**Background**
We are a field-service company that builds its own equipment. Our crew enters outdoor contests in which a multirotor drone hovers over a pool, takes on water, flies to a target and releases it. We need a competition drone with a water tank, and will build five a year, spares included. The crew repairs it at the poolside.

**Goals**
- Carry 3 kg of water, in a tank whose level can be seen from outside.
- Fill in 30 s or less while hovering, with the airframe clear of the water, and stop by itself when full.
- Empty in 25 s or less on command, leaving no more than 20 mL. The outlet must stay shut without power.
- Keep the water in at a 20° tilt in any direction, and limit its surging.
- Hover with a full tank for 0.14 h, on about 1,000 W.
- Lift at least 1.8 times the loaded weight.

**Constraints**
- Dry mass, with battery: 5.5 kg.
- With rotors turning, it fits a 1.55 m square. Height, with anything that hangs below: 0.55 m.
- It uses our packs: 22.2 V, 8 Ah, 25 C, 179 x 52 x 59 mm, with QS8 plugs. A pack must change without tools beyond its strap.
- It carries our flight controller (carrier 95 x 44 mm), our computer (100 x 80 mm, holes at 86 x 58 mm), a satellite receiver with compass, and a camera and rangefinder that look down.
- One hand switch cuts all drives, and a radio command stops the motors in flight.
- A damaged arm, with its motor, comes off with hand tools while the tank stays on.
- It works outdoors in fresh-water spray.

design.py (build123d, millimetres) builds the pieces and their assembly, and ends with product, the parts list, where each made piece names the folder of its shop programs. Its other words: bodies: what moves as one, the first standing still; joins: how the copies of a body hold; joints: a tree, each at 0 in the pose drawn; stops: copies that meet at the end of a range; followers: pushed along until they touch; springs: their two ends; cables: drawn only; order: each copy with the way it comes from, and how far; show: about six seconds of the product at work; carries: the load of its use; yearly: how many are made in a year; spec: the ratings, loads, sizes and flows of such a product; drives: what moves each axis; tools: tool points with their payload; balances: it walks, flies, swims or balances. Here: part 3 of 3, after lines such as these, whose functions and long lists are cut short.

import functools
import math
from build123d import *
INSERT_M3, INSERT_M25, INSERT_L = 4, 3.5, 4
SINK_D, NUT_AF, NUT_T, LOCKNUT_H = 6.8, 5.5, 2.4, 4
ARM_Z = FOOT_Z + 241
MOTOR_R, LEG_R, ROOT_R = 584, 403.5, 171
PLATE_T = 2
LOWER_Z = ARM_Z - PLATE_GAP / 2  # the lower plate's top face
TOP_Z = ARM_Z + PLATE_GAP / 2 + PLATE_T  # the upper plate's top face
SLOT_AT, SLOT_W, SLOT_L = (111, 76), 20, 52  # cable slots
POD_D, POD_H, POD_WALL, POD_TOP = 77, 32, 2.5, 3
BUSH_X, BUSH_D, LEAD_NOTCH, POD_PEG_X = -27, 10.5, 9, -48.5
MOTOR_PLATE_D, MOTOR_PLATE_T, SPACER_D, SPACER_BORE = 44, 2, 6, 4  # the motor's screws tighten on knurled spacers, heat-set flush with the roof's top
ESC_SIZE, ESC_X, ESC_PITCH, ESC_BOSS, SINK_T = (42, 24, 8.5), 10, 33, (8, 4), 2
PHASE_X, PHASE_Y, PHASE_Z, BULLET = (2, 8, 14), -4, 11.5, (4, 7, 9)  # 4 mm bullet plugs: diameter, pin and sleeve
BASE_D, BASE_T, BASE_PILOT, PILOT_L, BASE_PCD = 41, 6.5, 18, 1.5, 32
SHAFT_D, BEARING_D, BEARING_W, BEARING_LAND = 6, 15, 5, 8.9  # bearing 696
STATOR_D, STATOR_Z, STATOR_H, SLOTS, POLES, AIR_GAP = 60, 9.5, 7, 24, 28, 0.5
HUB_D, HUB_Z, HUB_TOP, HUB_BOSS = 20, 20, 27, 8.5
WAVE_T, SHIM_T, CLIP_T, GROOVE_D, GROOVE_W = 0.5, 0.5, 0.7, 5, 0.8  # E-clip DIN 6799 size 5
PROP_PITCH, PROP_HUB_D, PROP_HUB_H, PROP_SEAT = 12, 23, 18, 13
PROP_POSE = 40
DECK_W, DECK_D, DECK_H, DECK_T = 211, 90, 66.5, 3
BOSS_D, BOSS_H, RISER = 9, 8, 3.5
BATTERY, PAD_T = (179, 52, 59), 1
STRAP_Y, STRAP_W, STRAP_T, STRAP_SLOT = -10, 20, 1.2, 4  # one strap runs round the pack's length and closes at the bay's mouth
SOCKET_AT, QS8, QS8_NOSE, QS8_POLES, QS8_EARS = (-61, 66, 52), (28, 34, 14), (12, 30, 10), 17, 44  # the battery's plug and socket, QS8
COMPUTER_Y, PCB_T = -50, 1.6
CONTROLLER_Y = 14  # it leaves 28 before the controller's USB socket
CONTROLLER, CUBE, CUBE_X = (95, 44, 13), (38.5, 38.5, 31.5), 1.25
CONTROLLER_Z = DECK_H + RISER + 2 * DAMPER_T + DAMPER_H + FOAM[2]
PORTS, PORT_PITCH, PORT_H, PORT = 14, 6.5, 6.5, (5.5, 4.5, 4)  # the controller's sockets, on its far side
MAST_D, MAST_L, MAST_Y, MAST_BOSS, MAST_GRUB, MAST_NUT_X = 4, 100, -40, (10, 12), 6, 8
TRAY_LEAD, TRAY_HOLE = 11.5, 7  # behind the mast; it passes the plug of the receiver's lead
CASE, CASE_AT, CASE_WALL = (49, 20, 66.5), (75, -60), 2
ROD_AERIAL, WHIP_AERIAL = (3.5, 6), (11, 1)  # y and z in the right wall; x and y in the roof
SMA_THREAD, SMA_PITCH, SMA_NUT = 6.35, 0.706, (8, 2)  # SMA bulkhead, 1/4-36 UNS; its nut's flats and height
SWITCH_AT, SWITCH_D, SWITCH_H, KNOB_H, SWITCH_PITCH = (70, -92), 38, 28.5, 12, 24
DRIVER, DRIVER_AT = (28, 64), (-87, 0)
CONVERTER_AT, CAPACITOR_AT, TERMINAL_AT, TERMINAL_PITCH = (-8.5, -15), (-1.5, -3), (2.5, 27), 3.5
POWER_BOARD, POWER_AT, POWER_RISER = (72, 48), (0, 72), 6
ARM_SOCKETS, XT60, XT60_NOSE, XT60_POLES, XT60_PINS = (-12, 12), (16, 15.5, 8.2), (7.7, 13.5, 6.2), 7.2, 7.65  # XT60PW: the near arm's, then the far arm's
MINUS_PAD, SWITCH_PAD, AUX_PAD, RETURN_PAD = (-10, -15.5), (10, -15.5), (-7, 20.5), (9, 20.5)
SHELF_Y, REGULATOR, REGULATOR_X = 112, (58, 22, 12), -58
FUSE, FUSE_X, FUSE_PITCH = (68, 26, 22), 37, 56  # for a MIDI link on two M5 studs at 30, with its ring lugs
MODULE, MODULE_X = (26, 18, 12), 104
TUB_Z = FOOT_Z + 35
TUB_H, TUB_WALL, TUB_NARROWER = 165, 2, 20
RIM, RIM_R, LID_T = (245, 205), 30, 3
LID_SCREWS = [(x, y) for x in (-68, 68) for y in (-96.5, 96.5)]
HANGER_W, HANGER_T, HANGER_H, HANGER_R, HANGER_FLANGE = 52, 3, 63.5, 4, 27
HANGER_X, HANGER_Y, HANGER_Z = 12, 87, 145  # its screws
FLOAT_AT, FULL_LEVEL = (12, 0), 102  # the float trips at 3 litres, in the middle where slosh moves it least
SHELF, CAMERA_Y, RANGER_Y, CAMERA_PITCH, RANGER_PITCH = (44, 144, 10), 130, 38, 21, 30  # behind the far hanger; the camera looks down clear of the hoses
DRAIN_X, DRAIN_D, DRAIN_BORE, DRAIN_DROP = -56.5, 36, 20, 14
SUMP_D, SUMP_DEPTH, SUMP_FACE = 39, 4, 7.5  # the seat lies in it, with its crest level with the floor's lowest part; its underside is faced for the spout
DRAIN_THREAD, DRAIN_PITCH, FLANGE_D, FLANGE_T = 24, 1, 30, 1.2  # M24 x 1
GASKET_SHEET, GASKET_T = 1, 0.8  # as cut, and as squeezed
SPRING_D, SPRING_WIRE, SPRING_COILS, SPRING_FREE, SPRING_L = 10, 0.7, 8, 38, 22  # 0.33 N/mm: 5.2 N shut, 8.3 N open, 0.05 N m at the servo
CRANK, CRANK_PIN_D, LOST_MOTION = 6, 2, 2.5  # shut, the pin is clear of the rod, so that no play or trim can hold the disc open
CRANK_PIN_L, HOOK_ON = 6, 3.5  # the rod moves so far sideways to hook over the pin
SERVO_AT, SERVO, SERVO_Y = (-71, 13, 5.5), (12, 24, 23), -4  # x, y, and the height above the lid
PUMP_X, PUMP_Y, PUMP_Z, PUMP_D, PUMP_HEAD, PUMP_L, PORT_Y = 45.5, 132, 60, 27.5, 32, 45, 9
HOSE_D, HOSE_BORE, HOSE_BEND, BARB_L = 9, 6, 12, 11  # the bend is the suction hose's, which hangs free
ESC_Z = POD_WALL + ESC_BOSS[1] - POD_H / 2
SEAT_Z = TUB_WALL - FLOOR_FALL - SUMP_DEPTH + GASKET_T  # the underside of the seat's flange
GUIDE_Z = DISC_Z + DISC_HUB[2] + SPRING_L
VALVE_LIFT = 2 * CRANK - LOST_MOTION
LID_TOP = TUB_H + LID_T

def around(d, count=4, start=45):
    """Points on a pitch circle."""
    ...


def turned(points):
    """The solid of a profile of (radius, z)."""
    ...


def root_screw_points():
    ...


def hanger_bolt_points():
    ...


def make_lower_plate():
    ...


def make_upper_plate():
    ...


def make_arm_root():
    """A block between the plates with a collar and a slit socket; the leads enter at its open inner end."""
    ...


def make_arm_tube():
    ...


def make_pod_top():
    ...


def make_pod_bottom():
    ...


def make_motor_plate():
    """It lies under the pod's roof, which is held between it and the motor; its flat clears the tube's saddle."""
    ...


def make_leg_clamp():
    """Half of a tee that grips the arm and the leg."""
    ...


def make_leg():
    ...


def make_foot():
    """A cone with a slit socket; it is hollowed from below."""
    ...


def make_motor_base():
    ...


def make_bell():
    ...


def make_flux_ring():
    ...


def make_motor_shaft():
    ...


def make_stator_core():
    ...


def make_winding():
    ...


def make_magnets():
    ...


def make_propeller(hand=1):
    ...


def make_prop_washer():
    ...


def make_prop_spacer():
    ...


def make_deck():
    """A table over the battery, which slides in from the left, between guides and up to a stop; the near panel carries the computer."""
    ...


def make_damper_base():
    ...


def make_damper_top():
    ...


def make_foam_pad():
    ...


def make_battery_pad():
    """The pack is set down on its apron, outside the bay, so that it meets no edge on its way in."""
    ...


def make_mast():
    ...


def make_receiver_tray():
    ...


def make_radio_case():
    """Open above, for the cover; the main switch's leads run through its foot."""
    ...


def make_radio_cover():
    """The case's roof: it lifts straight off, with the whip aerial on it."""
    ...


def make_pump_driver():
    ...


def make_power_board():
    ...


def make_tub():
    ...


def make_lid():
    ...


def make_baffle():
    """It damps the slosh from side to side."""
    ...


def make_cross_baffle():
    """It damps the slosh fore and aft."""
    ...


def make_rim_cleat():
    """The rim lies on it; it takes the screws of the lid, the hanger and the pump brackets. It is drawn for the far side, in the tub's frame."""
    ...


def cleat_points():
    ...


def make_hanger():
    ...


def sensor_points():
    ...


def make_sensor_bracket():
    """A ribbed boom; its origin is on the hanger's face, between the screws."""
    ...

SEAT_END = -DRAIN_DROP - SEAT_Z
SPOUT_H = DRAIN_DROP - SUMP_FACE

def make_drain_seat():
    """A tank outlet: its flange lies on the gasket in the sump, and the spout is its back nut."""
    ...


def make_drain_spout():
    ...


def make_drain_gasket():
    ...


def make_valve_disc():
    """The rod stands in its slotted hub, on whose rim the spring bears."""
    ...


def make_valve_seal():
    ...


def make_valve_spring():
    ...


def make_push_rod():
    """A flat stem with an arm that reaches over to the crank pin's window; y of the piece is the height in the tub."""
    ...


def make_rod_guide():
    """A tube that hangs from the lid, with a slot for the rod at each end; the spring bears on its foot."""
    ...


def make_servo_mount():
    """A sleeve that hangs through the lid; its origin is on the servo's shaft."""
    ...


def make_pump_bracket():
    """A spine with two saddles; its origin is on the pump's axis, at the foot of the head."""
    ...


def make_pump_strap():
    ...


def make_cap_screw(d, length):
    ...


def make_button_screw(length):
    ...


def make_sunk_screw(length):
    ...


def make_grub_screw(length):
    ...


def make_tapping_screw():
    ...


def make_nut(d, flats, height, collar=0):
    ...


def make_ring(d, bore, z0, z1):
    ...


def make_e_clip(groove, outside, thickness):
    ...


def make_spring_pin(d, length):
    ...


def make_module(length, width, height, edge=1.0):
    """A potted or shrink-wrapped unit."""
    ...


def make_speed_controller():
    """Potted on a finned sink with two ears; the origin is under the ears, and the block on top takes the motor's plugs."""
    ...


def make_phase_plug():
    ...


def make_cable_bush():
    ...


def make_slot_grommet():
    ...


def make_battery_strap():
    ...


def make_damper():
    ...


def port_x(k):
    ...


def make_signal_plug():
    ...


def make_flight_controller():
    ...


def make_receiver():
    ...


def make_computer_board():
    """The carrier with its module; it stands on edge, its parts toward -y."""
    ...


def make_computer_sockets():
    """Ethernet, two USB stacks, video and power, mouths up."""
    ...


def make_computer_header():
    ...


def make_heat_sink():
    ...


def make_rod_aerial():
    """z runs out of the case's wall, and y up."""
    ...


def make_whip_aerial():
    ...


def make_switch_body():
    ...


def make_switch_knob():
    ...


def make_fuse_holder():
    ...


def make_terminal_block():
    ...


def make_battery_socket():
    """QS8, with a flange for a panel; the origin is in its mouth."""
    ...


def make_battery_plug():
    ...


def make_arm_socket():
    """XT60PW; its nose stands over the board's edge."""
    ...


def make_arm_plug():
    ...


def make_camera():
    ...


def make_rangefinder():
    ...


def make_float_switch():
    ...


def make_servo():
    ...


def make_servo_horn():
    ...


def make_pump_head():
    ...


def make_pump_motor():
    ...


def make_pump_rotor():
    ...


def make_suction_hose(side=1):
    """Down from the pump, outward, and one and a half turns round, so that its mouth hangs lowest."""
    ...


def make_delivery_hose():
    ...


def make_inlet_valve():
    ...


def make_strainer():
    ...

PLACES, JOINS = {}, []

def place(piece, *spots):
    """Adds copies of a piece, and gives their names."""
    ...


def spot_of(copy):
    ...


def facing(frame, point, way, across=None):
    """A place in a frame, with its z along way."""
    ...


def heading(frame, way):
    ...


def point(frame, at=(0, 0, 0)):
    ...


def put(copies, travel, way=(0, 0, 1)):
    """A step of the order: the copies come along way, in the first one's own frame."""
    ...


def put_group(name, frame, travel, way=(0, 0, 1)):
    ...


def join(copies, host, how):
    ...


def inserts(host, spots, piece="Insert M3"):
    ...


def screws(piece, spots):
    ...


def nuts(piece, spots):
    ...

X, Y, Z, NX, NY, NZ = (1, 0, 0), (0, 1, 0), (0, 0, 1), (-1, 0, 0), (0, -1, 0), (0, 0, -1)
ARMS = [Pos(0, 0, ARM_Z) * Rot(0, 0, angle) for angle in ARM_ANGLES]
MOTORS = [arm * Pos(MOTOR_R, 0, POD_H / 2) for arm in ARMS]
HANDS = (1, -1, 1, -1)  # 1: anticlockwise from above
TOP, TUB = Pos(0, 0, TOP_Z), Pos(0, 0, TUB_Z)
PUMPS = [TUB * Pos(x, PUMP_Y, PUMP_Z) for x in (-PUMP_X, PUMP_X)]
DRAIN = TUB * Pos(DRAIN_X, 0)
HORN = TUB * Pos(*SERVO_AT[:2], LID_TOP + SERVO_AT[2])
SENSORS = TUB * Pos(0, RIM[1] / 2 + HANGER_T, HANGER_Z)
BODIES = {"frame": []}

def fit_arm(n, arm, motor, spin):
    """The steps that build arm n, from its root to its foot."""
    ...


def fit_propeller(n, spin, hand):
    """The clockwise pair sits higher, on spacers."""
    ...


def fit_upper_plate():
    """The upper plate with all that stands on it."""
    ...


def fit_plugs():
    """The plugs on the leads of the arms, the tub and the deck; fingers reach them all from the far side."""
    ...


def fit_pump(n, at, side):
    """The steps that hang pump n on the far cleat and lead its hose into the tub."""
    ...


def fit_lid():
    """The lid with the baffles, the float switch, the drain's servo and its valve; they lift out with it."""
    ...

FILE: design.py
def fit_tub():
    tub, sides = place("Tub", TUB), (TUB, TUB * Rot(0, 0, 180))
    cleats = place("Rim cleat", *sides)
    groups, steps = [], [{"put": tub}]
    for cleat, side, points in zip(cleats, sides, (cleat_points(), cleat_points()[:2])):
        groups.append({"group": cleat, "steps": [{"put": [cleat]}, inserts([cleat], [side * Pos(x, y, TUB_H - TUB_WALL) for x, y in LID_SCREWS if y > 0]),
                                                 inserts([cleat], [facing(side, (x, RIM[1] / 2, z), Y) for x, z in points])]})
        steps.append(put_group(cleat, side, 16, Y))
    steps += [put(place("Drain gasket", DRAIN * Pos(0, 0, SEAT_Z - GASKET_T)), TUB_H + 10), put(place("Drain seat", DRAIN * Pos(0, 0, SEAT_Z)), TUB_H + 20),
              put(place("Drain spout", DRAIN * Pos(0, 0, -SUMP_FACE)), SPOUT_H + 3, NZ)]
    for n, side in enumerate((-1, 1)):
        pump, more = fit_pump(n + 1, PUMPS[n], side)
        groups.append(pump)
        steps += more
    steps += [put_group("lid", TUB, TUB_H + 10), screws("Sunk screw M3x10", [TUB * Pos(x, y, LID_TOP) for x, y in LID_SCREWS])]
    return groups + fit_lid() + [{"group": "tub", "steps": steps}]


def fit_all():
    spins = [Pos(motor.position) * Rot(0, 0, hand * PROP_POSE) for motor, hand in zip(MOTORS, HANDS)]
    order = [step for n in range(4) for step in fit_arm(n + 1, ARMS[n], MOTORS[n], spins[n])] + fit_upper_plate() + fit_tub()
    lower, sides = Pos(0, 0, LOWER_Z), (Rot(0, 0, 0), Rot(0, 0, 180))
    battery = place("Battery", TOP * Pos(0, 0, PAD_T))
    plug = join(place("Battery plug", TOP * Pos(*SOCKET_AT)), ["Battery socket-1"], "press")
    strap = join(join(place("Battery strap", TOP * Pos(0, STRAP_Y)), battery, "tie"), ["Upper plate-1"], "tie")
    order += [
        {"put": place("Lower plate", lower * Pos(0, 0, -PLATE_T))}, put(place("Hanger", *[lower * side * Pos(0, RIM[1] / 2) for side in sides]), 70),
        screws("Sunk screw M3x10", [lower * Pos(x, y, HANGER_T) for x, y in hanger_bolt_points()]), nuts("Locknut M3", [facing(lower, (x, y, -PLATE_T), NZ) for x, y in hanger_bolt_points()]),
        *[put_group(f"arm {n + 1}", arm, 60, X) for n, arm in enumerate(ARMS)],
        screws("Black cap screw M3x6", [facing(lower, (x, y, -PLATE_T), NZ) for x, y in root_screw_points()]),
        put_group("upper plate", TOP, 20), screws("Black cap screw M3x6", [TOP * Pos(x, y) for x, y in root_screw_points()]),
        put_group("tub", TUB, 70, NZ), screws("Black sunk screw M3x8", [facing(TUB, (x, -RIM[1] / 2 - HANGER_T, HANGER_Z), NY) for x in (-HANGER_X, HANGER_X)]),
        put(place("Sensor bracket", SENSORS), 40, Y), screws("Cap screw M3x10", [facing(SENSORS, (x, 3, 0), Y) for x in (-HANGER_X, HANGER_X)]),
        put(place("Camera", SENSORS * Pos(0, CAMERA_Y, SHELF[2])) + place("Rangefinder", SENSORS * Pos(0, RANGER_Y, SHELF[2])), 14, NZ),
        screws("Tapping screw 2.2x6.5", [facing(SENSORS, (x, y, SHELF[2] - 2), NZ) for x, y in sensor_points()]),
        *fit_plugs()]
    order += [step for n in range(4) for step in fit_propeller(n + 1, spins[n], HANDS[n])]
    return order + [put(battery + plug, 210, NX), {"put": strap, "in_place": "threaded"}]  # last, so that no motor is live while the propellers go on


ORDER = fit_all()


def copies(piece, solid):
    return [spot * solid for spot in PLACES[piece]]


if __name__ == "__main__":
    assembly = Compound(children=[
        *copies("Lower plate", make_lower_plate()),  # Lower plate
        *copies("Upper plate", make_upper_plate()),  # Upper plate
        *copies("Arm root", make_arm_root()),  # Arm root
        *copies("Arm tube", make_arm_tube()),  # Arm tube
        *copies("Pod top", make_pod_top()),  # Pod top
        *copies("Pod bottom", make_pod_bottom()),  # Pod bottom
        *copies("Motor plate", make_motor_plate()),  # Motor plate
        *copies("Leg clamp", make_leg_clamp()),  # Leg clamp
        *copies("Leg", make_leg()),  # Leg
        *copies("Foot", make_foot()),  # Foot
        *copies("Propeller washer", make_prop_washer()),  # Propeller washer
        *copies("Propeller spacer", make_prop_spacer()),  # Propeller spacer
        *copies("Deck", make_deck()),  # Deck
        *copies("Damper base", make_damper_base()),  # Damper base
        *copies("Damper top", make_damper_top()),  # Damper top
        *copies("Foam pad", make_foam_pad()),  # Foam pad
        *copies("Battery pad", make_battery_pad()),  # Battery pad
        *copies("Mast", make_mast()),  # Mast
        *copies("Receiver tray", make_receiver_tray()),  # Receiver tray
        *copies("Radio case", make_radio_case()),  # Radio case
        *copies("Radio cover", make_radio_cover()),  # Radio cover
        *copies("Pump driver", make_pump_driver()),  # Pump driver
        *copies("Power board", make_power_board()),  # Power board
        *copies("Tub", make_tub()),  # Tub
        *copies("Lid", make_lid()),  # Lid
        *copies("Baffle", make_baffle()),  # Baffle
        *copies("Cross baffle", make_cross_baffle()),  # Cross baffle
        *copies("Rim cleat", make_rim_cleat()),  # Rim cleat
        *copies("Hanger", make_hanger()),  # Hanger
        *copies("Sensor bracket", make_sensor_bracket()),  # Sensor bracket
        *copies("Drain spout", make_drain_spout()),  # Drain spout
        *copies("Drain gasket", make_drain_gasket()),  # Drain gasket
        *copies("Drain seat", make_drain_seat()),  # Drain seat
        *copies("Valve disc", make_valve_disc()),  # Valve disc
        *copies("Valve seal", make_valve_seal()),  # Valve seal
        *copies("Valve spring", make_valve_spring()),  # Valve spring
        *copies("Rod guide", make_rod_guide()),  # Rod guide
        *copies("Push rod", make_push_rod()),  # Push rod
        *copies("Servo mount", make_servo_mount()),  # Servo mount
        *copies("Pump bracket", make_pump_bracket()),  # Pump bracket
        *copies("Pump strap", make_pump_strap()),  # Pump strap
        *copies("Motor base", make_motor_base()),  # Motor base
        *copies("Bell", make_bell()),  # Bell
        *copies("Flux ring", make_flux_ring()),  # Flux ring
        *copies("Motor shaft", make_motor_shaft()),  # Motor shaft
        *copies("Stator core", make_stator_core()),  # Stator core
        *copies("Winding", make_winding()),  # Winding
        *copies("Magnets", make_magnets()),  # Magnets
        *copies("Bearing outer", make_ring(BEARING_D, BEARING_LAND + 0.1, 0, BEARING_W)),  # Bearing outer
        *copies("Bearing inner", make_ring(BEARING_LAND, SHAFT_D, 0, BEARING_W)),  # Bearing inner
        *copies("Wave washer", make_ring(HUB_BOSS, SHAFT_D + 0.1, 0, WAVE_T)),  # Wave washer
        *copies("Shim", make_ring(HUB_BOSS, SHAFT_D + 0.1, 0, SHIM_T)),  # Shim
        *copies("E-clip", make_e_clip(GROOVE_D, 11, CLIP_T)),  # E-clip
        *copies("Propeller CCW", make_propeller(1)),  # Propeller CCW
        *copies("Propeller CW", make_propeller(-1)),  # Propeller CW
        *copies("Motor spacer", make_ring(SPACER_D, SPACER_BORE, 0, POD_TOP)),  # Motor spacer
        *copies("Speed controller", make_speed_controller()),  # Speed controller
        *copies("Phase plug", make_phase_plug()),  # Phase plug
        *copies("Cable bush", make_cable_bush()),  # Cable bush
        *copies("Slot grommet", make_slot_grommet()),  # Slot grommet
        *copies("Battery", make_module(*BATTERY, 3)),  # Battery
        *copies("Battery strap", make_battery_strap()),  # Battery strap
        *copies("Battery socket", make_battery_socket()),  # Battery socket
        *copies("Battery plug", make_battery_plug()),  # Battery plug
        *copies("Arm socket", make_arm_socket()),  # Arm socket
        *copies("Arm plug", make_arm_plug()),  # Arm plug
        *copies("Signal plug", make_signal_plug()),  # Signal plug
        *copies("Switch body", make_switch_body()),  # Switch body
        *copies("Switch knob", make_switch_knob()),  # Switch knob
        *copies("Fuse holder", make_fuse_holder()),  # Fuse holder
        *copies("Power module", make_module(*MODULE, 2)),  # Power module
        *copies("Regulator", make_module(*REGULATOR, 2)),  # Regulator
        *copies("Board spacer", make_ring(6, 3.2, 0, POWER_RISER)),  # Board spacer
        *copies("Converter", make_module(10, 11.5, 17.5, 0.3)),  # Converter
        *copies("Capacitor", turned([(0, 0), (4, 0), (4, 10), (3.5, 10.5), (0, 10.5)])),  # Capacitor
        *copies("Terminal block", make_terminal_block()),  # Terminal block
        *copies("Damper", make_damper()),  # Damper
        *copies("Flight controller", make_flight_controller()),  # Flight controller
        *copies("Satellite receiver", make_receiver()),  # Satellite receiver
        *copies("Computer board", make_computer_board()),  # Computer board
        *copies("Computer sockets", make_computer_sockets()),  # Computer sockets
        *copies("Computer header", make_computer_header()),  # Computer header
        *copies("Computer heat sink", make_heat_sink()),  # Computer heat sink
        *copies("Telemetry modem", make_module(38, 28, 7)),  # Telemetry modem
        *copies("Control receiver", make_module(28, 18, 6)),  # Control receiver
        *copies("Rod aerial", make_rod_aerial()),  # Rod aerial
        *copies("Whip aerial", make_whip_aerial()),  # Whip aerial
        *copies("Camera", make_camera()),  # Camera
        *copies("Rangefinder", make_rangefinder()),  # Rangefinder
        *copies("Float switch", make_float_switch()),  # Float switch
        *copies("Servo", make_servo()),  # Servo
        *copies("Servo horn", make_servo_horn()),  # Servo horn
        *copies("Crank pin", make_spring_pin(CRANK_PIN_D, CRANK_PIN_L)),  # Crank pin
        *copies("Pump head", make_pump_head()),  # Pump head
        *copies("Pump motor", make_pump_motor()),  # Pump motor
        *copies("Pump rotor", make_pump_rotor()),  # Pump rotor
        *copies("Suction hose left", make_suction_hose(-1)),  # Suction hose left
        *copies("Suction hose right", make_suction_hose(1)),  # Suction hose right
        *copies("Delivery hose", make_delivery_hose()),  # Delivery hose
        *copies("Hose clip", make_ring(HOSE_D + 0.8, HOSE_D - 0.2, 0, 4)),  # Hose clip
        *copies("Strainer", make_strainer()),  # Strainer
        *copies("Inlet valve", make_inlet_valve()),  # Inlet valve
        *copies("Valve washer", make_ring(14, 8, 0, GASKET_SHEET)),  # Valve washer
        *copies("Insert M3", make_ring(INSERT_M3, 3, -INSERT_L, 0)),  # Insert M3
        *copies("Insert M2.5", make_ring(INSERT_M25, 2.5, -INSERT_L, 0)),  # Insert M2.5
        *copies("Locknut M3", make_nut(3, NUT_AF, NUT_T, 1.6)),  # Locknut M3
        *copies("SMA nut", make_nut(SMA_THREAD, *SMA_NUT)),  # SMA nut
        *copies("Thin nut M8", make_nut(8, 13, 4)),  # Thin nut M8
        *copies("Tapping screw 2.2x6.5", make_tapping_screw()),  # Tapping screw 2.2x6.5
        *copies("Cap screw M2.5x6", make_cap_screw(2.5, 6)),  # Cap screw M2.5x6
        *copies("Black cap screw M3x6", make_cap_screw(3, 6)),  # Black cap screw M3x6
        *copies("Cap screw M3x10", make_cap_screw(3, 10)),  # Cap screw M3x10
        *copies("Cap screw M3x12", make_cap_screw(3, 12)),  # Cap screw M3x12
        *copies("Cap screw M3x20", make_cap_screw(3, 20)),  # Cap screw M3x20
        *copies("Cap screw M3x30", make_cap_screw(3, 30)),  # Cap screw M3x30
        *copies("Cap screw M3x35", make_cap_screw(3, 35)),  # Cap screw M3x35
        *copies("Button screw M3x6", make_button_screw(6)),  # Button screw M3x6
        *copies("Black sunk screw M3x8", make_sunk_screw(8)),  # Black sunk screw M3x8
        *copies("Button screw M3x10", make_button_screw(10)),  # Button screw M3x10
        *copies("Button screw M3x12", make_button_screw(12)),  # Button screw M3x12
        *copies("Button screw M3x16", make_button_screw(16)),  # Button screw M3x16
        *copies("Sunk screw M3x10", make_sunk_screw(10)),  # Sunk screw M3x10
        *copies("Sunk screw M3x12", make_sunk_screw(12)),  # Sunk screw M3x12
        *copies("Grub screw M3x8", make_grub_screw(8)),  # Grub screw M3x8
    ])

# ---------------------------------------------------------------- wiring
def lead(d, colour, *corners):
    """A cable through corners, each rounded to a little over three diameters."""
    spots, radius = [Vector(*corner) for corner in corners], 3.2 * d
    ways = [(b - a).normalized() for a, b in zip(spots, spots[1:])]
    through = [(spots[0], ways[0])]
    for corner, before, after in zip(spots[1:], ways, ways[1:]):
        half = math.radians(before.get_angle(after)) / 2
        if half > 0.005:
            crown = [(corner + (after - before).normalized() * radius * (1 / math.cos(half) - 1), (before + after).normalized())] * (half > 0.4)
            through += [(corner - before * radius * math.tan(half), before), *crown, (corner + after * radius * math.tan(half), after)]
    through.append((spots[-1], ways[-1]))
    through = [step for k, step in enumerate(through) if k == 0 or (step[0] - through[k - 1][0]).length > 0.25]
    return {"d": d, "finish": f"{colour} rubber", "through": [["frame", [round(v, 2) for v in at], [round(v, 4) for v in way]] for at, way in through]}


def twin(d, *corners):
    """A thin pair, out and back, side by side through corners."""
    return [lead(d, "black", *[[v + side * 0.39 * d for v in corner] for corner in corners]) for side in (-1, 1)]


def over(*corners):
    """Corners that are measured from the middle of the upper plate's top face."""
    return [(x, y, TOP_Z + z) for x, y, z in corners]


MAIN_LEAD, ARM_LEAD, PHASE_LEAD = 5, 3.5, 2.5  # 8 AWG ETFE; 14 AWG silicone; 14 AWG ETFE
SIGNAL_LEAD, SUPPLY, CORE = 1.6, 1.6, 1.2  # twisted pair; 18 AWG ETFE; 22 AWG ETFE
BOARD_TOP, PORT_Z, DROP_X = POWER_RISER + PCB_T, CONTROLLER_Z + PORT_H, SLOT_AT[0] + 3

LANE_Z, FLOOR_Z, DUCT_Z = 3.2, LOWER_Z - TOP_Z + 1.3, 76  # on the upper plate, on the lower plate, between the damper plates
RISE_Y, FALL_Y = 48, 96  # before and behind the way of the battery's plug


def on_board(at):
    return POWER_AT[0] + at[0], POWER_AT[1] + at[1]


def from_port(k, y):
    """Straight out of the flight controller's plug k, as far as y."""
    return [(port_x(k), CONTROLLER_Y + CONTROLLER[1] / 2 + PORT[2], PORT_Z), (port_x(k), y, PORT_Z)]


def arm_leads(arm):
    """Plus, minus and signal from their plugs to the speed controller, and the three phases, with a loop of slack, from the stator to theirs."""
    side, far = [1 if v > 0 else -1 for v in heading(arm, X)[:2]]
    inside = lambda *corners: [point(arm, corner) for corner in corners]
    turn, end, low = DROP_X * math.sqrt(2), MOTOR_R + ESC_X - ESC_SIZE[0] / 2, ESC_Z + 5
    x, z, leads = POWER_BOARD[0] / 2 + XT60[0], BOARD_TOP + XT60[2] / 2, []
    for pole, colour in ((1, "red"), (-1, "black")):
        y = POWER_AT[1] + ARM_SOCKETS[far > 0] + side * pole * XT60_POLES / 2
        level, sign = (-2, 1) if side * pole * far > 0 else (-5.7, -1)
        leads.append(lead(ARM_LEAD, colour, *over((side * x, y, z), (side * (x + 8), y, z), (side * 86, y, LANE_Z), (side * DROP_X, y, LANE_Z)), (side * DROP_X, y, ARM_Z + level),
                          *inside((turn, 0, level), (185, 0, level), (205, 0, 2 * sign), (490, 0, 2 * sign), (515, 2.5 * sign, 0), (550, 2.5 * sign, low), (end, 2.5 * sign, low))))
    k, lane = {(-1, 1): 1, (-1, -1): 2, (1, -1): 12, (1, 1): 13}[side, far], 75 + 22.5 * far
    down = [(port_x(k), lane, LANE_Z)] if far > 0 else [(port_x(k), FALL_Y, 40), (side * 62, lane, 34), (side * 62, lane, LANE_Z)]
    leads.append(lead(SIGNAL_LEAD, "white", *over(*from_port(k, down[0][1]), *down, (side * DROP_X, lane, LANE_Z)), (side * DROP_X, lane, ARM_Z + 3),
                      *inside((turn, 0, 3), (180, 4.5, 3), (200, 4.5, 0), (500, 4.5, 0), (520, 6.3, 0), (550, 6.3, low), (end, 6.3, low))))
    bush, plug_z = MOTOR_R + BUSH_X, ESC_Z + PHASE_Z
    for y, x in zip((-2.7, 0, 2.7), PHASE_X):
        out, back, loop = bush + 19 - y, MOTOR_R + ESC_X + x, 22 + y
        leads.append(lead(PHASE_LEAD, "black", *inside((bush, y, POD_H / 2 + STATOR_Z - 1.9), (bush, y, 3.8), (out, y, 3.8), (out, loop, 3.8), (back, loop, plug_z), (back, PHASE_Y + BULLET[2], plug_z))))
    return leads


def main_leads():
    """Battery, plug, fuse, power module, switch and board, in that order; the power module has a thin return of its own."""
    (x, y, z), end = SOCKET_AT, -BATTERY[0] / 2
    minus, plus = y - QS8_POLES / 2, y + QS8_POLES / 2
    ground, pad, thin, switch = on_board(MINUS_PAD), on_board(SWITCH_PAD), on_board(RETURN_PAD), SWITCH_AT[1] + SWITCH_D / 2 - 0.4
    lane, half = MODULE_X - 5, MODULE[0] / 2
    return [*[lead(MAIN_LEAD, colour, *over((end, start, z), (end - out, start, z), (end - out, pole, z), (x - QS8[0], pole, z))) for start, out, pole, colour in ((18, 20, minus, "black"), (11, 26, plus, "red"))],
            lead(MAIN_LEAD, "black", *over((x + QS8[0], minus, z), (*ground, z), (*ground, BOARD_TOP))),
            lead(MAIN_LEAD, "red", *over((x + QS8[0], plus, z), (-15, plus, z), (-15, SHELF_Y, z), (-15, SHELF_Y, 9), (FUSE_X - FUSE[0] / 2, SHELF_Y, 9))),
            lead(MAIN_LEAD, "red", *over((FUSE_X + FUSE[0] / 2, SHELF_Y, 9), (lane, SHELF_Y, 9), (lane, half, 9))),
            lead(MAIN_LEAD, "red", *over((lane, -half, 9), (lane, -38, 9), (73.5, -59, 5), (73.5, switch, 5))),
            lead(MAIN_LEAD, "red", *over((66.5, switch, 5), (66.5, -57, 5), (93.5, -34, 13), (93.5, -10, 24), (93.5, pad[1], 24), (*pad, 24), (*pad, BOARD_TOP))),
            lead(CORE, "black", *over((lane, 10, MODULE[2]), (lane, 10, 29), (lane, thin[1], 29), (*thin, 29), (*thin, BOARD_TOP)))]


def terminal(pair):
    """Where a twin lead enters the pump driver's terminals."""
    return DRIVER_AT[0] + TERMINAL_AT[0] + 2 * TERMINAL_PITCH * (pair - 1), DRIVER_AT[1] + TERMINAL_AT[1] + 3.3, DECK_H + RISER + PCB_T + 3.5


def deck_leads():
    """None of them crosses the battery's bay."""
    aux, inlet, head, top, lane = on_board(AUX_PAD), terminal(2), DECK_H + RISER + PCB_T + 2, REGULATOR[2], MODULE_X - 5
    case_x, case_y = CASE_AT
    aerial, whip, mast = case_y + ROD_AERIAL[0], (case_x + WHIP_AERIAL[0], case_y + WHIP_AERIAL[1]), MAST_Y + TRAY_LEAD
    to_port = lambda k, y: [(port_x(k), y, DUCT_Z), (port_x(k), RISE_Y, DUCT_Z), *reversed(from_port(k, RISE_Y))]
    supplies = [
        [(*aux, BOARD_TOP), (*aux, 24), (REGULATOR_X + 23, SHELF_Y - 4, 24), (REGULATOR_X + 23, SHELF_Y - 4, top)],
        [(inlet[0], SHELF_Y, top), (inlet[0], SHELF_Y, inlet[2]), inlet],
        [(REGULATOR_X + 8, SHELF_Y, top), (REGULATOR_X + 8, SHELF_Y, DUCT_Z + 2.5), (-19.5, 104, DUCT_Z + 2.5), (-19.5, COMPUTER_Y, DUCT_Z + 2.5)]]
    routes = [
        [*from_port(5, SHELF_Y + 6), (port_x(5), SHELF_Y + 6, 60), (REGULATOR_X + 16, SHELF_Y + 6, 60), (REGULATOR_X + 16, SHELF_Y + 6, top)],
        [*from_port(10, RISE_Y), (port_x(10), RISE_Y, 32), (lane, RISE_Y, 32), (lane, 4, 32), (lane, 4, MODULE[2])],
        [(-12, COMPUTER_Y, DUCT_Z), (-12, -32, DUCT_Z), *to_port(6, -22)],
        [(DRIVER_AT[0], -DRIVER[1] / 2 + 3, head), (DRIVER_AT[0], -40, head), *to_port(0, -40)],
        [(0, mast, DECK_H + MAST_L), (0, mast, DUCT_Z + 10), *to_port(7, -22)],
        [(65, case_y - 1, 52), (65, -37.5, 52), (36, -37.5, 52), (36, -37.5, DUCT_Z), *to_port(8, -26)],
        [(70, case_y + 5, 46), (70, case_y + 5, 52), (70, -34, 52), (42, -34, 52), (42, -34, DUCT_Z), *to_port(9, -22)]]
    pigtails = [[(86, case_y - 1, 24), (86, aerial, 24), (86, aerial, ROD_AERIAL[1]), (case_x + CASE[0] / 2 - 7, aerial, ROD_AERIAL[1])],
                [(78, case_y + 5, 22), (case_x + 18, case_y + 5, 22), (case_x + 18, case_y + 5, 42), (*whip, 54), (*whip, CASE[2] - 7)]]
    return [core for d, some in ((SUPPLY, supplies), (CORE, routes)) for route in some for core in twin(d, *over(*route))] + [lead(1.1, "grey", *over(*route)) for route in pigtails]


def tub_leads():
    """Through the slots, along the lower plate and down, behind the far hanger or, for the servo and the float, in the middle."""
    down = lambda side, x, lane: [(x, lane, 26), (x, lane, LANE_Z), (side * DROP_X, lane, LANE_Z), (side * DROP_X, lane, FLOOR_Z)]
    pump_top, lid, shelf = TUB_Z + PUMP_Z + PUMP_HEAD + PUMP_L - TOP_Z, TUB_Z + LID_TOP - TOP_Z, SENSORS.position.Z + SHELF[2] - TOP_Z
    routes = []
    for pair, side, lane, y in ((0, -1, 76.5, 116), (1, 1, 73.5, 112)):
        start, x = terminal(pair), -87 + 3.5 * pair
        routes.append([start, (start[0], 42, start[2]), (x, 56, start[2]), (x, FALL_Y, start[2]), (x, FALL_Y, 38), *down(-1, x, lane), (-96, lane, FLOOR_Z), (-72, y, FLOOR_Z),
                       (side * 18, y, FLOOR_Z), (side * 18, y, lid - 4), (side * (PUMP_X + 8), PUMP_Y, lid - 4), (side * (PUMP_X + 8), PUMP_Y, pump_top)])
    to_lid = lambda k, x, lane: [*from_port(k, 52), (x, FALL_Y, 70), (x, FALL_Y, 38), *down(-1, x, lane), (-96, lane, FLOOR_Z)]
    x, y, z = SERVO_AT
    routes.append([*to_lid(3, -62, 67.5), (-42, 0, FLOOR_Z), (-8, 0, FLOOR_Z), (-8, 0, lid + 1.3), (-45, y + 46, lid + 1.3), (x, y + 46, lid + z), (x, y + SERVO_Y + SERVO[1], lid + z)])
    routes.append([*to_lid(4, -58, 70.5), (-36, 8, FLOOR_Z), (*FLOAT_AT, FLOOR_Z), (*FLOAT_AT, lid - LID_T + 9)])
    camera, ranger = [(26, COMPUTER_Y, DUCT_Z + 3), (26, 70, DUCT_Z + 3), (26, 70, 40)], [*from_port(11, 74), (port_x(11), 74, 40)]
    for start, lane, x, y, aside, sensor in ((camera, 70, 94, 120, -4, CAMERA_Y), (ranger, 74, 97, 123, 0, RANGER_Y)):
        at = SENSORS.position.Y + sensor
        routes.append([*start, *down(1, 58, lane), (x, lane, FLOOR_Z), (x - 23, y, FLOOR_Z), (aside, y, FLOOR_Z), (aside, y, lid - 4), (0, at, lid - 4), (0, at, shelf)])
    return [core for route in routes for core in twin(CORE, *over(*route))]


CABLES = [cable for arm in ARMS for cable in arm_leads(arm)] + main_leads() + deck_leads() + tub_leads()

# ---------------------------------------------------------------- the product
FRAME = "carbon"
BLACK, PALE, DARK, GREY = "#262625 plastic", "#a59c96 plastic", "#383836 plastic", "#6f6e6b plastic"
ANODISED, BLUE, SMOKED, HOSE = "#252523 anodised aluminium", "#2a2068 paint", "#2c2c2a smoked translucent plastic", "#4a4642 rubber"
SCREW, BLACK_SCREW = "stainless steel", "blackened stainless steel"
MOTOR = "brushless outrunner motor 6007, balanced; 320 rpm/V, 22.2 V, 940 W for 3 minutes"
SWITCH = "rotary battery main switch 48 V 200 A with detents"
COMPUTER, SERVO_NAME = "Jetson Nano computer, 5 V 10 W", "waterproof micro servo 5 V 3 W, 0.4 N m, with round horn"
PUMP = "self-priming diaphragm pump with brushed motor 12 V 11 W, 4 L/min"


def made(folder, material, finish, **more):
    return {"folder": folder, "material": material, "finish": finish, **more}


def unit(name, material, finish, grams, **more):
    return {"bought": name, "material": material, "finish": finish, "grams": grams, **more}


def tapped(points, z0, z1):
    return [{"male": False, "d": 3, "pitch": 0.5, "from": [x, y, z0], "to": [x, y, z1]} for x, y in points]


def stud(d, pitch, z0, z1):
    return [{"male": True, "d": d, "pitch": pitch, "from": [0, 0, z0], "to": [0, 0, z1]}]


def hinge(name, moves, frame, axis, on="frame", at=(0, 0, 0), **more):
    return {"name": name, "type": "hinge", "on": on, "moves": moves, "at": point(frame, at), "axis": list(axis), **more}


def rotors(turns):
    return {f"rotor {n + 1}": 360 * turns for n in range(4)}


product = {
    "name": "Water-carrying contest quadcopter",
    "yearly": 5,
    "pieces": {
        "Lower plate": made("lower_plate", FRAME, BLACK),
        "Upper plate": made("upper_plate", FRAME, BLACK),
        "Arm root": made("arm_root", "PA12", PALE),
        "Arm tube": made("arm_tube", FRAME, BLACK),
        "Pod top": made("pod_top", "PA12", PALE),
        "Pod bottom": made("pod_bottom", "PA12", PALE),
        "Motor plate": made("motor_plate", "aluminium 6061-T6", "aluminium"),
        "Leg clamp": made("leg_clamp", "PA12", PALE),
        "Leg": made("leg", "aluminium 6061-T6", "#a59c96 anodised aluminium"),
        "Foot": made("foot", "PA12", DARK),
        "Propeller washer": made("prop_washer", "aluminium 6061-T6", "#2a2068 anodised aluminium"),
        "Propeller spacer": made("prop_spacer", "aluminium 6061-T6", "#2a2068 anodised aluminium"),
        "Deck": made("deck", "PA12", DARK),
        "Damper base": made("damper_base", "aluminium 5052-H32", "aluminium"),
        "Damper top": made("damper_top", "aluminium 5052-H32", "aluminium"),
        "Foam pad": made("foam_pad", "foam", "#2a2050 foam"),
        "Battery pad": made("battery_pad", "rubber EPDM", "black rubber"),
        "Mast": made("mast", "aluminium 7075-T6", "aluminium"),
        "Receiver tray": made("receiver_tray", "PA12", "#aaa7a2 plastic"),
        "Radio case": made("radio_case", "PA12", "#4c4b49 plastic"),
        "Radio cover": made("radio_cover", "PA12", "#4c4b49 plastic"),
        "Pump driver": made("pump_driver", "FR4", "black plastic"),
        "Power board": made("power_board", "FR4", "black plastic"),
        "Tub": made("tub", "PETG", SMOKED),
        "Lid": made("lid", "PET", SMOKED),
        "Baffle": made("baffle", "PET", "clear"),
        "Cross baffle": made("cross_baffle", "PET", "clear"),
        "Rim cleat": made("rim_cleat", "PA12", "#262624 plastic"),
        "Hanger": made("hanger", "aluminium 5052-H32", "#0e0d0d anodised aluminium"),
        "Sensor bracket": made("sensor_bracket", "PA12", DARK),
        "Drain spout": made("drain_spout", "aluminium 6061-T6", "#55504e anodised aluminium", threads=[{**stud(DRAIN_THREAD, DRAIN_PITCH, 0, -SPOUT_H)[0], "male": False}]),
        "Drain gasket": made("drain_gasket", "rubber EPDM", "black rubber"),
        "Drain seat": made("drain_seat", "aluminium 6061-T6", "#55504e anodised aluminium", threads=stud(DRAIN_THREAD, DRAIN_PITCH, -2, SEAT_END)),
        "Valve disc": made("valve_disc", "PA12", GREY),
        "Valve seal": made("valve_seal", "foam", "black foam"),  # closed-cell EPDM
        "Valve spring": made("valve_spring", "stainless steel 304", "stainless steel"),
        "Rod guide": made("rod_guide", "PA12", GREY),
        "Push rod": made("push_rod", "aluminium 6061-T6", ANODISED),
        "Servo mount": made("servo_mount", "PA12", "#151515 plastic"),
        "Pump bracket": made("pump_bracket", "PA12", GREY),
        "Pump strap": made("pump_strap", "PA12", GREY),
        "Motor base": unit(MOTOR, "aluminium", ANODISED, 18, threads=tapped(around(BASE_PCD), 0, BASE_T)),
        "Bell": unit(MOTOR, "aluminium", ANODISED, 17, threads=tapped(around(PROP_PITCH, 2, 0), HUB_TOP, HUB_Z)),
        "Flux ring": unit(MOTOR, "steel", "#252523 paint", 22),
        "Motor shaft": unit(MOTOR, "stainless steel", "stainless steel", 7),
        "Stator core": unit(MOTOR, "steel", "#3c4a40 paint", 62),
        "Winding": unit(MOTOR, "copper", "copper", 32),
        "Magnets": unit(MOTOR, "neodymium", "nickel", 20),
        "Bearing outer": unit(MOTOR, "steel", "stainless steel", 2.5),
        "Bearing inner": unit(MOTOR, "steel", "stainless steel", 1.3),
        "Wave washer": unit(MOTOR, "spring steel", "blackened steel", 0.1),
        "Shim": unit(MOTOR, "stainless steel", "stainless steel", 0.1),
        "E-clip": unit(MOTOR, "spring steel", "blackened steel", 0.2),
        "Propeller CCW": unit("carbon propeller 22 x 6.6, anticlockwise", "carbon", BLUE, 62),
        "Propeller CW": unit("carbon propeller 22 x 6.6, clockwise", "carbon", BLUE, 62),
        "Motor spacer": unit("knurled aluminium compression limiter, bore 4, 3 long, heat-set into a 6.0 hole", "aluminium", "aluminium", 0.13),
        "Speed controller": unit("brushless speed controller 6S 60 A with current limit, potted on a finned heat sink", "aluminium", "#202428 paint", 30),
        "Phase plug": unit("bullet plug 4 mm in its sleeve, 70 A", "brass", "black plastic", 1.2),
        "Cable bush": unit("rubber cable bush, bore 8.6, for a 10.5 hole", "rubber", "black rubber", 0.5),
        "Slot grommet": unit("edge grommet for 2 mm panels", "rubber", "black rubber", 1),
        "Battery": unit("lithium-polymer battery 6S 22.2 V 8 Ah 25 C with protection board and thermistor", "plastic", "#1f1450 plastic", 1120),
        "Battery strap": unit("hook-and-loop battery strap 20 x 550", "fabric", "black fabric", 11),
        "Battery socket": unit("QS8 panel socket, 110 A steady, 180 A peak", "plastic", "black plastic", 22),
        "Battery plug": unit("QS8 anti-spark plug, 110 A steady, 180 A peak", "plastic", "black plastic", 22),
        "Arm socket": unit("XT60PW board socket, 30 A steady, 60 A peak", "plastic", "yellow plastic", 4),
        "Arm plug": unit("XT60 plug, 30 A steady, 60 A peak", "plastic", "yellow plastic", 3.5),
        "Signal plug": unit("keyed signal plug JST-GH", "plastic", "#7d7c79 plastic", 0.2),
        "Switch body": unit(SWITCH, "plastic", "#c8201e plastic", 65, threads=tapped(around(SWITCH_PITCH, 2, 0), 0, 7)),
        "Switch knob": unit(SWITCH, "plastic", "#8d8a84 plastic", 10),
        "Fuse holder": unit("MIDI fuse 150 A 32 V in its covered holder", "plastic", "black plastic", 45, threads=tapped(around(FUSE_PITCH, 2, 0), 0, 7)),
        "Power module": unit("power module: current sensor 200 A and 5.3 V 3 A regulator", "plastic", "#303030 plastic", 18),
        "Regulator": unit("potted twin step-down regulator, 5 V 6 A and 12 V 6 A", "plastic", "#20508c plastic", 32),
        "Board spacer": unit("nylon spacer 3.2 x 6 x 6", "PA6", "black plastic", 0.2),
        "Converter": unit("step-down converter R-78B5.0-2.0, 5 V 2 A", "plastic", "#5d5d5a plastic", 4),
        "Capacitor": unit("electrolytic capacitor 470 uF 25 V", "aluminium", "#77776f paint", 1),
        "Terminal block": unit("screw terminal block, 6 ways at 3.5 mm, 10 A", "plastic", "#2412a0 plastic", 4),
        "Damper": unit("vibration damper ball for 6.5 mm holes", "silicone", "#3a2c80 rubber", 2),
        "Flight controller": unit("Cube flight controller on its carrier, 5 V 3 W", "plastic", "#7d7c79 plastic", 75),
        "Satellite receiver": unit("GNSS receiver with compass, 5 V 0.5 W", "plastic", "#484644 plastic", 49),
        "Computer board": unit(COMPUTER, "FR4", "#232325 plastic", 52),
        "Computer sockets": unit(COMPUTER, "steel", "#8a6238 paint", 25),
        "Computer header": unit(COMPUTER, "plastic", "#505050 plastic", 4),
        "Computer heat sink": unit(COMPUTER, "aluminium", "#7d5a2c paint", 60),
        "Telemetry modem": unit("telemetry modem 868 MHz, 5 V 1 W", "plastic", "#1c5a34 plastic", 14),
        "Control receiver": unit("radio control receiver 2.4 GHz, 5 V 0.5 W", "plastic", "black plastic", 6),
        "Rod aerial": unit("rod aerial 868 MHz with SMA elbow and bulkhead", "plastic", "#7b7a77 plastic", 16, threads=stud(SMA_THREAD, SMA_PITCH, 0, -7)),
        "Whip aerial": unit("whip aerial 2.4 GHz with SMA bulkhead", "plastic", "#454543 plastic", 6, threads=stud(SMA_THREAD, SMA_PITCH, 0, -7)),
        "Camera": unit("potted USB camera with sealed lens, IP67, 5 V 1 W", "plastic", "black plastic", 12),
        "Rangefinder": unit("sealed lidar rangefinder 12 m, IP65, 5 V 0.6 W", "plastic", "black plastic", 12),
        "Float switch": unit("reed float switch M8, stem 75", "PP", "white plastic", 10, threads=stud(8, 1.25, 0, 9)),
        "Servo": unit(SERVO_NAME, "plastic", "#151515 plastic", 14),
        "Servo horn": unit(SERVO_NAME, "aluminium", "#151515 paint", 2),
        "Crank pin": unit("slotted spring pin ISO 8752 2 x 6, stainless", "stainless steel", SCREW, 0.1),
        "Pump head": unit(PUMP, "plastic", GREY, 35),
        "Pump motor": unit(PUMP, "steel", "zinc steel", 48),
        "Pump rotor": unit(PUMP, "copper", "copper", 27),
        "Suction hose left": unit("silicone hose 6 x 9, 577 long, coiled to the left", "silicone", HOSE, 24),
        "Suction hose right": unit("silicone hose 6 x 9, 577 long, coiled to the right", "silicone", HOSE, 24),
        "Delivery hose": unit("silicone hose 6 x 9, 70 long", "silicone", HOSE, 3),
        "Hose clip": unit("spring hose clip 9 mm, stainless", "stainless steel", "stainless steel", 0.4),
        "Strainer": unit("suction strainer for 6 mm hose", "PP", HOSE, 0.5),
        "Inlet valve": unit("bulkhead check valve M8 with 6 mm barb", "PP", GREY, 2, threads=stud(8, 1.25, 0, -8)),
        "Valve washer": unit("EPDM sealing washer 8 x 14 x 1", "rubber EPDM", "black rubber", 0.1),
        "Insert M3": {"bought": "INSERT M3x4"},
        "Insert M2.5": {"bought": "INSERT M2.5x4"},
        "Locknut M3": {"bought": "ISO10511 M3", "finish": SCREW},
        "SMA nut": unit("SMA bulkhead nut 1/4-36 UNS", "stainless steel", SCREW, 0.4, threads=[{**stud(SMA_THREAD, SMA_PITCH, 0, SMA_NUT[1])[0], "male": False}]),
        "Thin nut M8": {"bought": "ISO4035 M8", "finish": SCREW},
        "Tapping screw 2.2x6.5": {"bought": "TAPPING 2.2x6.5", "finish": SCREW},
        "Cap screw M2.5x6": {"bought": "ISO4762 M2.5x6", "finish": SCREW},
        "Black cap screw M3x6": {"bought": "ISO4762 M3x6", "finish": BLACK_SCREW},
        "Cap screw M3x10": {"bought": "ISO4762 M3x10", "finish": SCREW},
        "Cap screw M3x12": {"bought": "ISO4762 M3x12", "finish": SCREW},
        "Cap screw M3x20": {"bought": "ISO4762 M3x20", "finish": SCREW},
        "Cap screw M3x30": {"bought": "ISO4762 M3x30", "finish": SCREW},
        "Cap screw M3x35": {"bought": "ISO4762 M3x35", "finish": SCREW},
        "Button screw M3x6": {"bought": "ISO7380 M3x6", "finish": SCREW},
        "Black sunk screw M3x8": {"bought": "ISO10642 M3x8", "finish": BLACK_SCREW},
        "Button screw M3x10": {"bought": "ISO7380 M3x10", "finish": SCREW},
        "Button screw M3x12": {"bought": "ISO7380 M3x12", "finish": SCREW},
        "Button screw M3x16": {"bought": "ISO7380 M3x16", "finish": SCREW},
        "Sunk screw M3x10": {"bought": "ISO10642 M3x10", "finish": SCREW},
        "Sunk screw M3x12": {"bought": "ISO10642 M3x12", "finish": SCREW},
        "Grub screw M3x8": {"bought": "ISO4026 M3x8", "finish": SCREW},
    },
    "bodies": BODIES,
    # Screws that end in tapped metal or an insert, the drain's spout and the thin nuts take medium threadlocker, which is not listed
    "joins": JOINS,
    "joints": [
        *[hinge(f"rotor {n + 1}", f"rotor {n + 1}", MOTORS[n], (0, 0, HANDS[n])) for n in range(4)],
        *[hinge(f"pump {n + 1}", f"pump {n + 1}", PUMPS[n], Z, at=(0, 0, PUMP_HEAD)) for n in range(2)],
        hinge("drain", "servo horn", HORN, NY, at=(0, SERVO_Y, 0), range=[0, 180]),  # open, the crank is at its top dead centre, and the servo holds no load
        {"name": "valve", "type": "slide", "on": "frame", "moves": "valve", "at": point(DRAIN, (0, 0, GUIDE_Z)), "axis": list(Z), "range": [0, VALVE_LIFT]},
        hinge("main switch", "switch knob", TOP, Z, at=(*SWITCH_AT, SWITCH_H), range=[0, 90], holds_by=["Switch knob-1", "Switch body-1"]),
    ],
    "followers": [{"joint": "valve", "between": ["Push rod-1", "Crank pin-1"], "toward": -1}],
    "stops": [{"joint": "valve", "at": 0, "between": ["Valve seal-1", "Drain seat-1"]}],
    "springs": [{"copy": "Valve spring-1", "from": ["frame", point(DRAIN, (0, 0, GUIDE_Z))], "to": ["valve", point(DRAIN, (0, 0, GUIDE_Z - SPRING_L))]}],
    "drives": [
        *[{"joint": f"rotor {n}", "by": [f"Stator core-{n}", f"Magnets-{n}"], "rated": 0.7, "peak": 1.02, "speed": 30000} for n in (1, 2, 3, 4)],
        *[{"joint": f"pump {n}", "by": [f"Pump motor-{n}", f"Pump rotor-{n}"], "rated": 0.02, "peak": 0.05, "speed": 18000} for n in (1, 2)],
        {"joint": "drain", "by": ["Servo-1", "Servo horn-1"], "rated": 0.15, "peak": 0.4, "speed": 450},
    ],
    "tools": [{"on": "Tub-1", "at": point(TUB, (0, 0, 55)), "payload_kg": 3}],
    "carries": [{"on": ["Tub-1"], "newtons": 30}],
    "balances": True,
    # 22.2 V, 45 A in a loaded hover and 142 A at peak: battery (200 A), QS8 (180 A), 150 A fuse, power module, 200 A main switch (the stop: it cuts every drive), power board.
    #   Nothing on the varnished power board is live before the fuse and the switch. A 7 A fuse on it protects the 18 AWG lead to the regulator.
    #   Each motor (0.03 N m/A, so 34 A at the 1.02 N m that 45 N takes): its 60 A speed controller, with the limit set to 34 A, by an XT60 and two 14 AWG leads,
    #   and by three phases on bullet plugs; the signal pair comes from the flight controller.
    # 12 V, 6 A: the regulator. Each pump (0.9 A, 2.25 A at peak): a transistor with a flyback diode on the pump driver, by a twin lead from its terminals;
    #   the flight controller signals the driver, whose own converter makes 5 V for its chip.
    # 5.3 V, 3 A: the power module, live from the plug. Flight controller, and from its ports the satellite receiver, modem, control receiver, rangefinder and float switch.
    # 5 V, 6 A: the regulator. Computer, with the camera on its USB lead and a serial lead to the controller; the controller's servo rail, with the drain servo.
    # The motors have no brakes or encoders; the control receiver's kill channel stops them in flight.
    "cables": CABLES,
    # The battery slides in with its plug, which mates at the end of the same stroke. "threaded" hoses are bent onto their barbs by hand
    "order": ORDER,
    "show": [
        {"move": rotors(2), "seconds": 1.5},
        {"move": {**rotors(6), "pump 1": 1800, "pump 2": 1800}, "seconds": 2, "steady": True},
        {"move": {**rotors(9), "drain": 180}, "seconds": 1.5, "steady": True},
        {"move": {**rotors(11), "drain": 0}, "seconds": 1, "steady": True},
    ],
    "spec": {
        "grams": 5500,
        "size": [1260, None, 500],
        "volts": 22.2,
        "watts": 1000,  # hovering with a full tub
        "run_hours": 0.14,
        "flows": [
            *[{"of": "water", "bar": 0.5, "in": point(spot_of(f"Strainer-{n}"), (0, 0, -2)), "out": point(spot_of(f"Inlet valve-{n}"), (0, 0, -6)), "bore": 3.5} for n in (1, 2)],
            {"of": "water", "bar": 0.015, "in": point(DRAIN, (22, 0, 12)), "out": point(DRAIN, (0, 0, 1 - DRAIN_DROP)), "open": {"drain": 180}, "shut": {"drain": 0}, "bore": 8},  # the gap all round the disc is 8.6 high: 540 mm2, against the outlet's 314
        ],
        "loads": [{"on": "Pod top-1", "newtons": 45, "way": [0, 0, 1], "at": point(MOTORS[0])}],  # a rotor's full thrust
    },
}
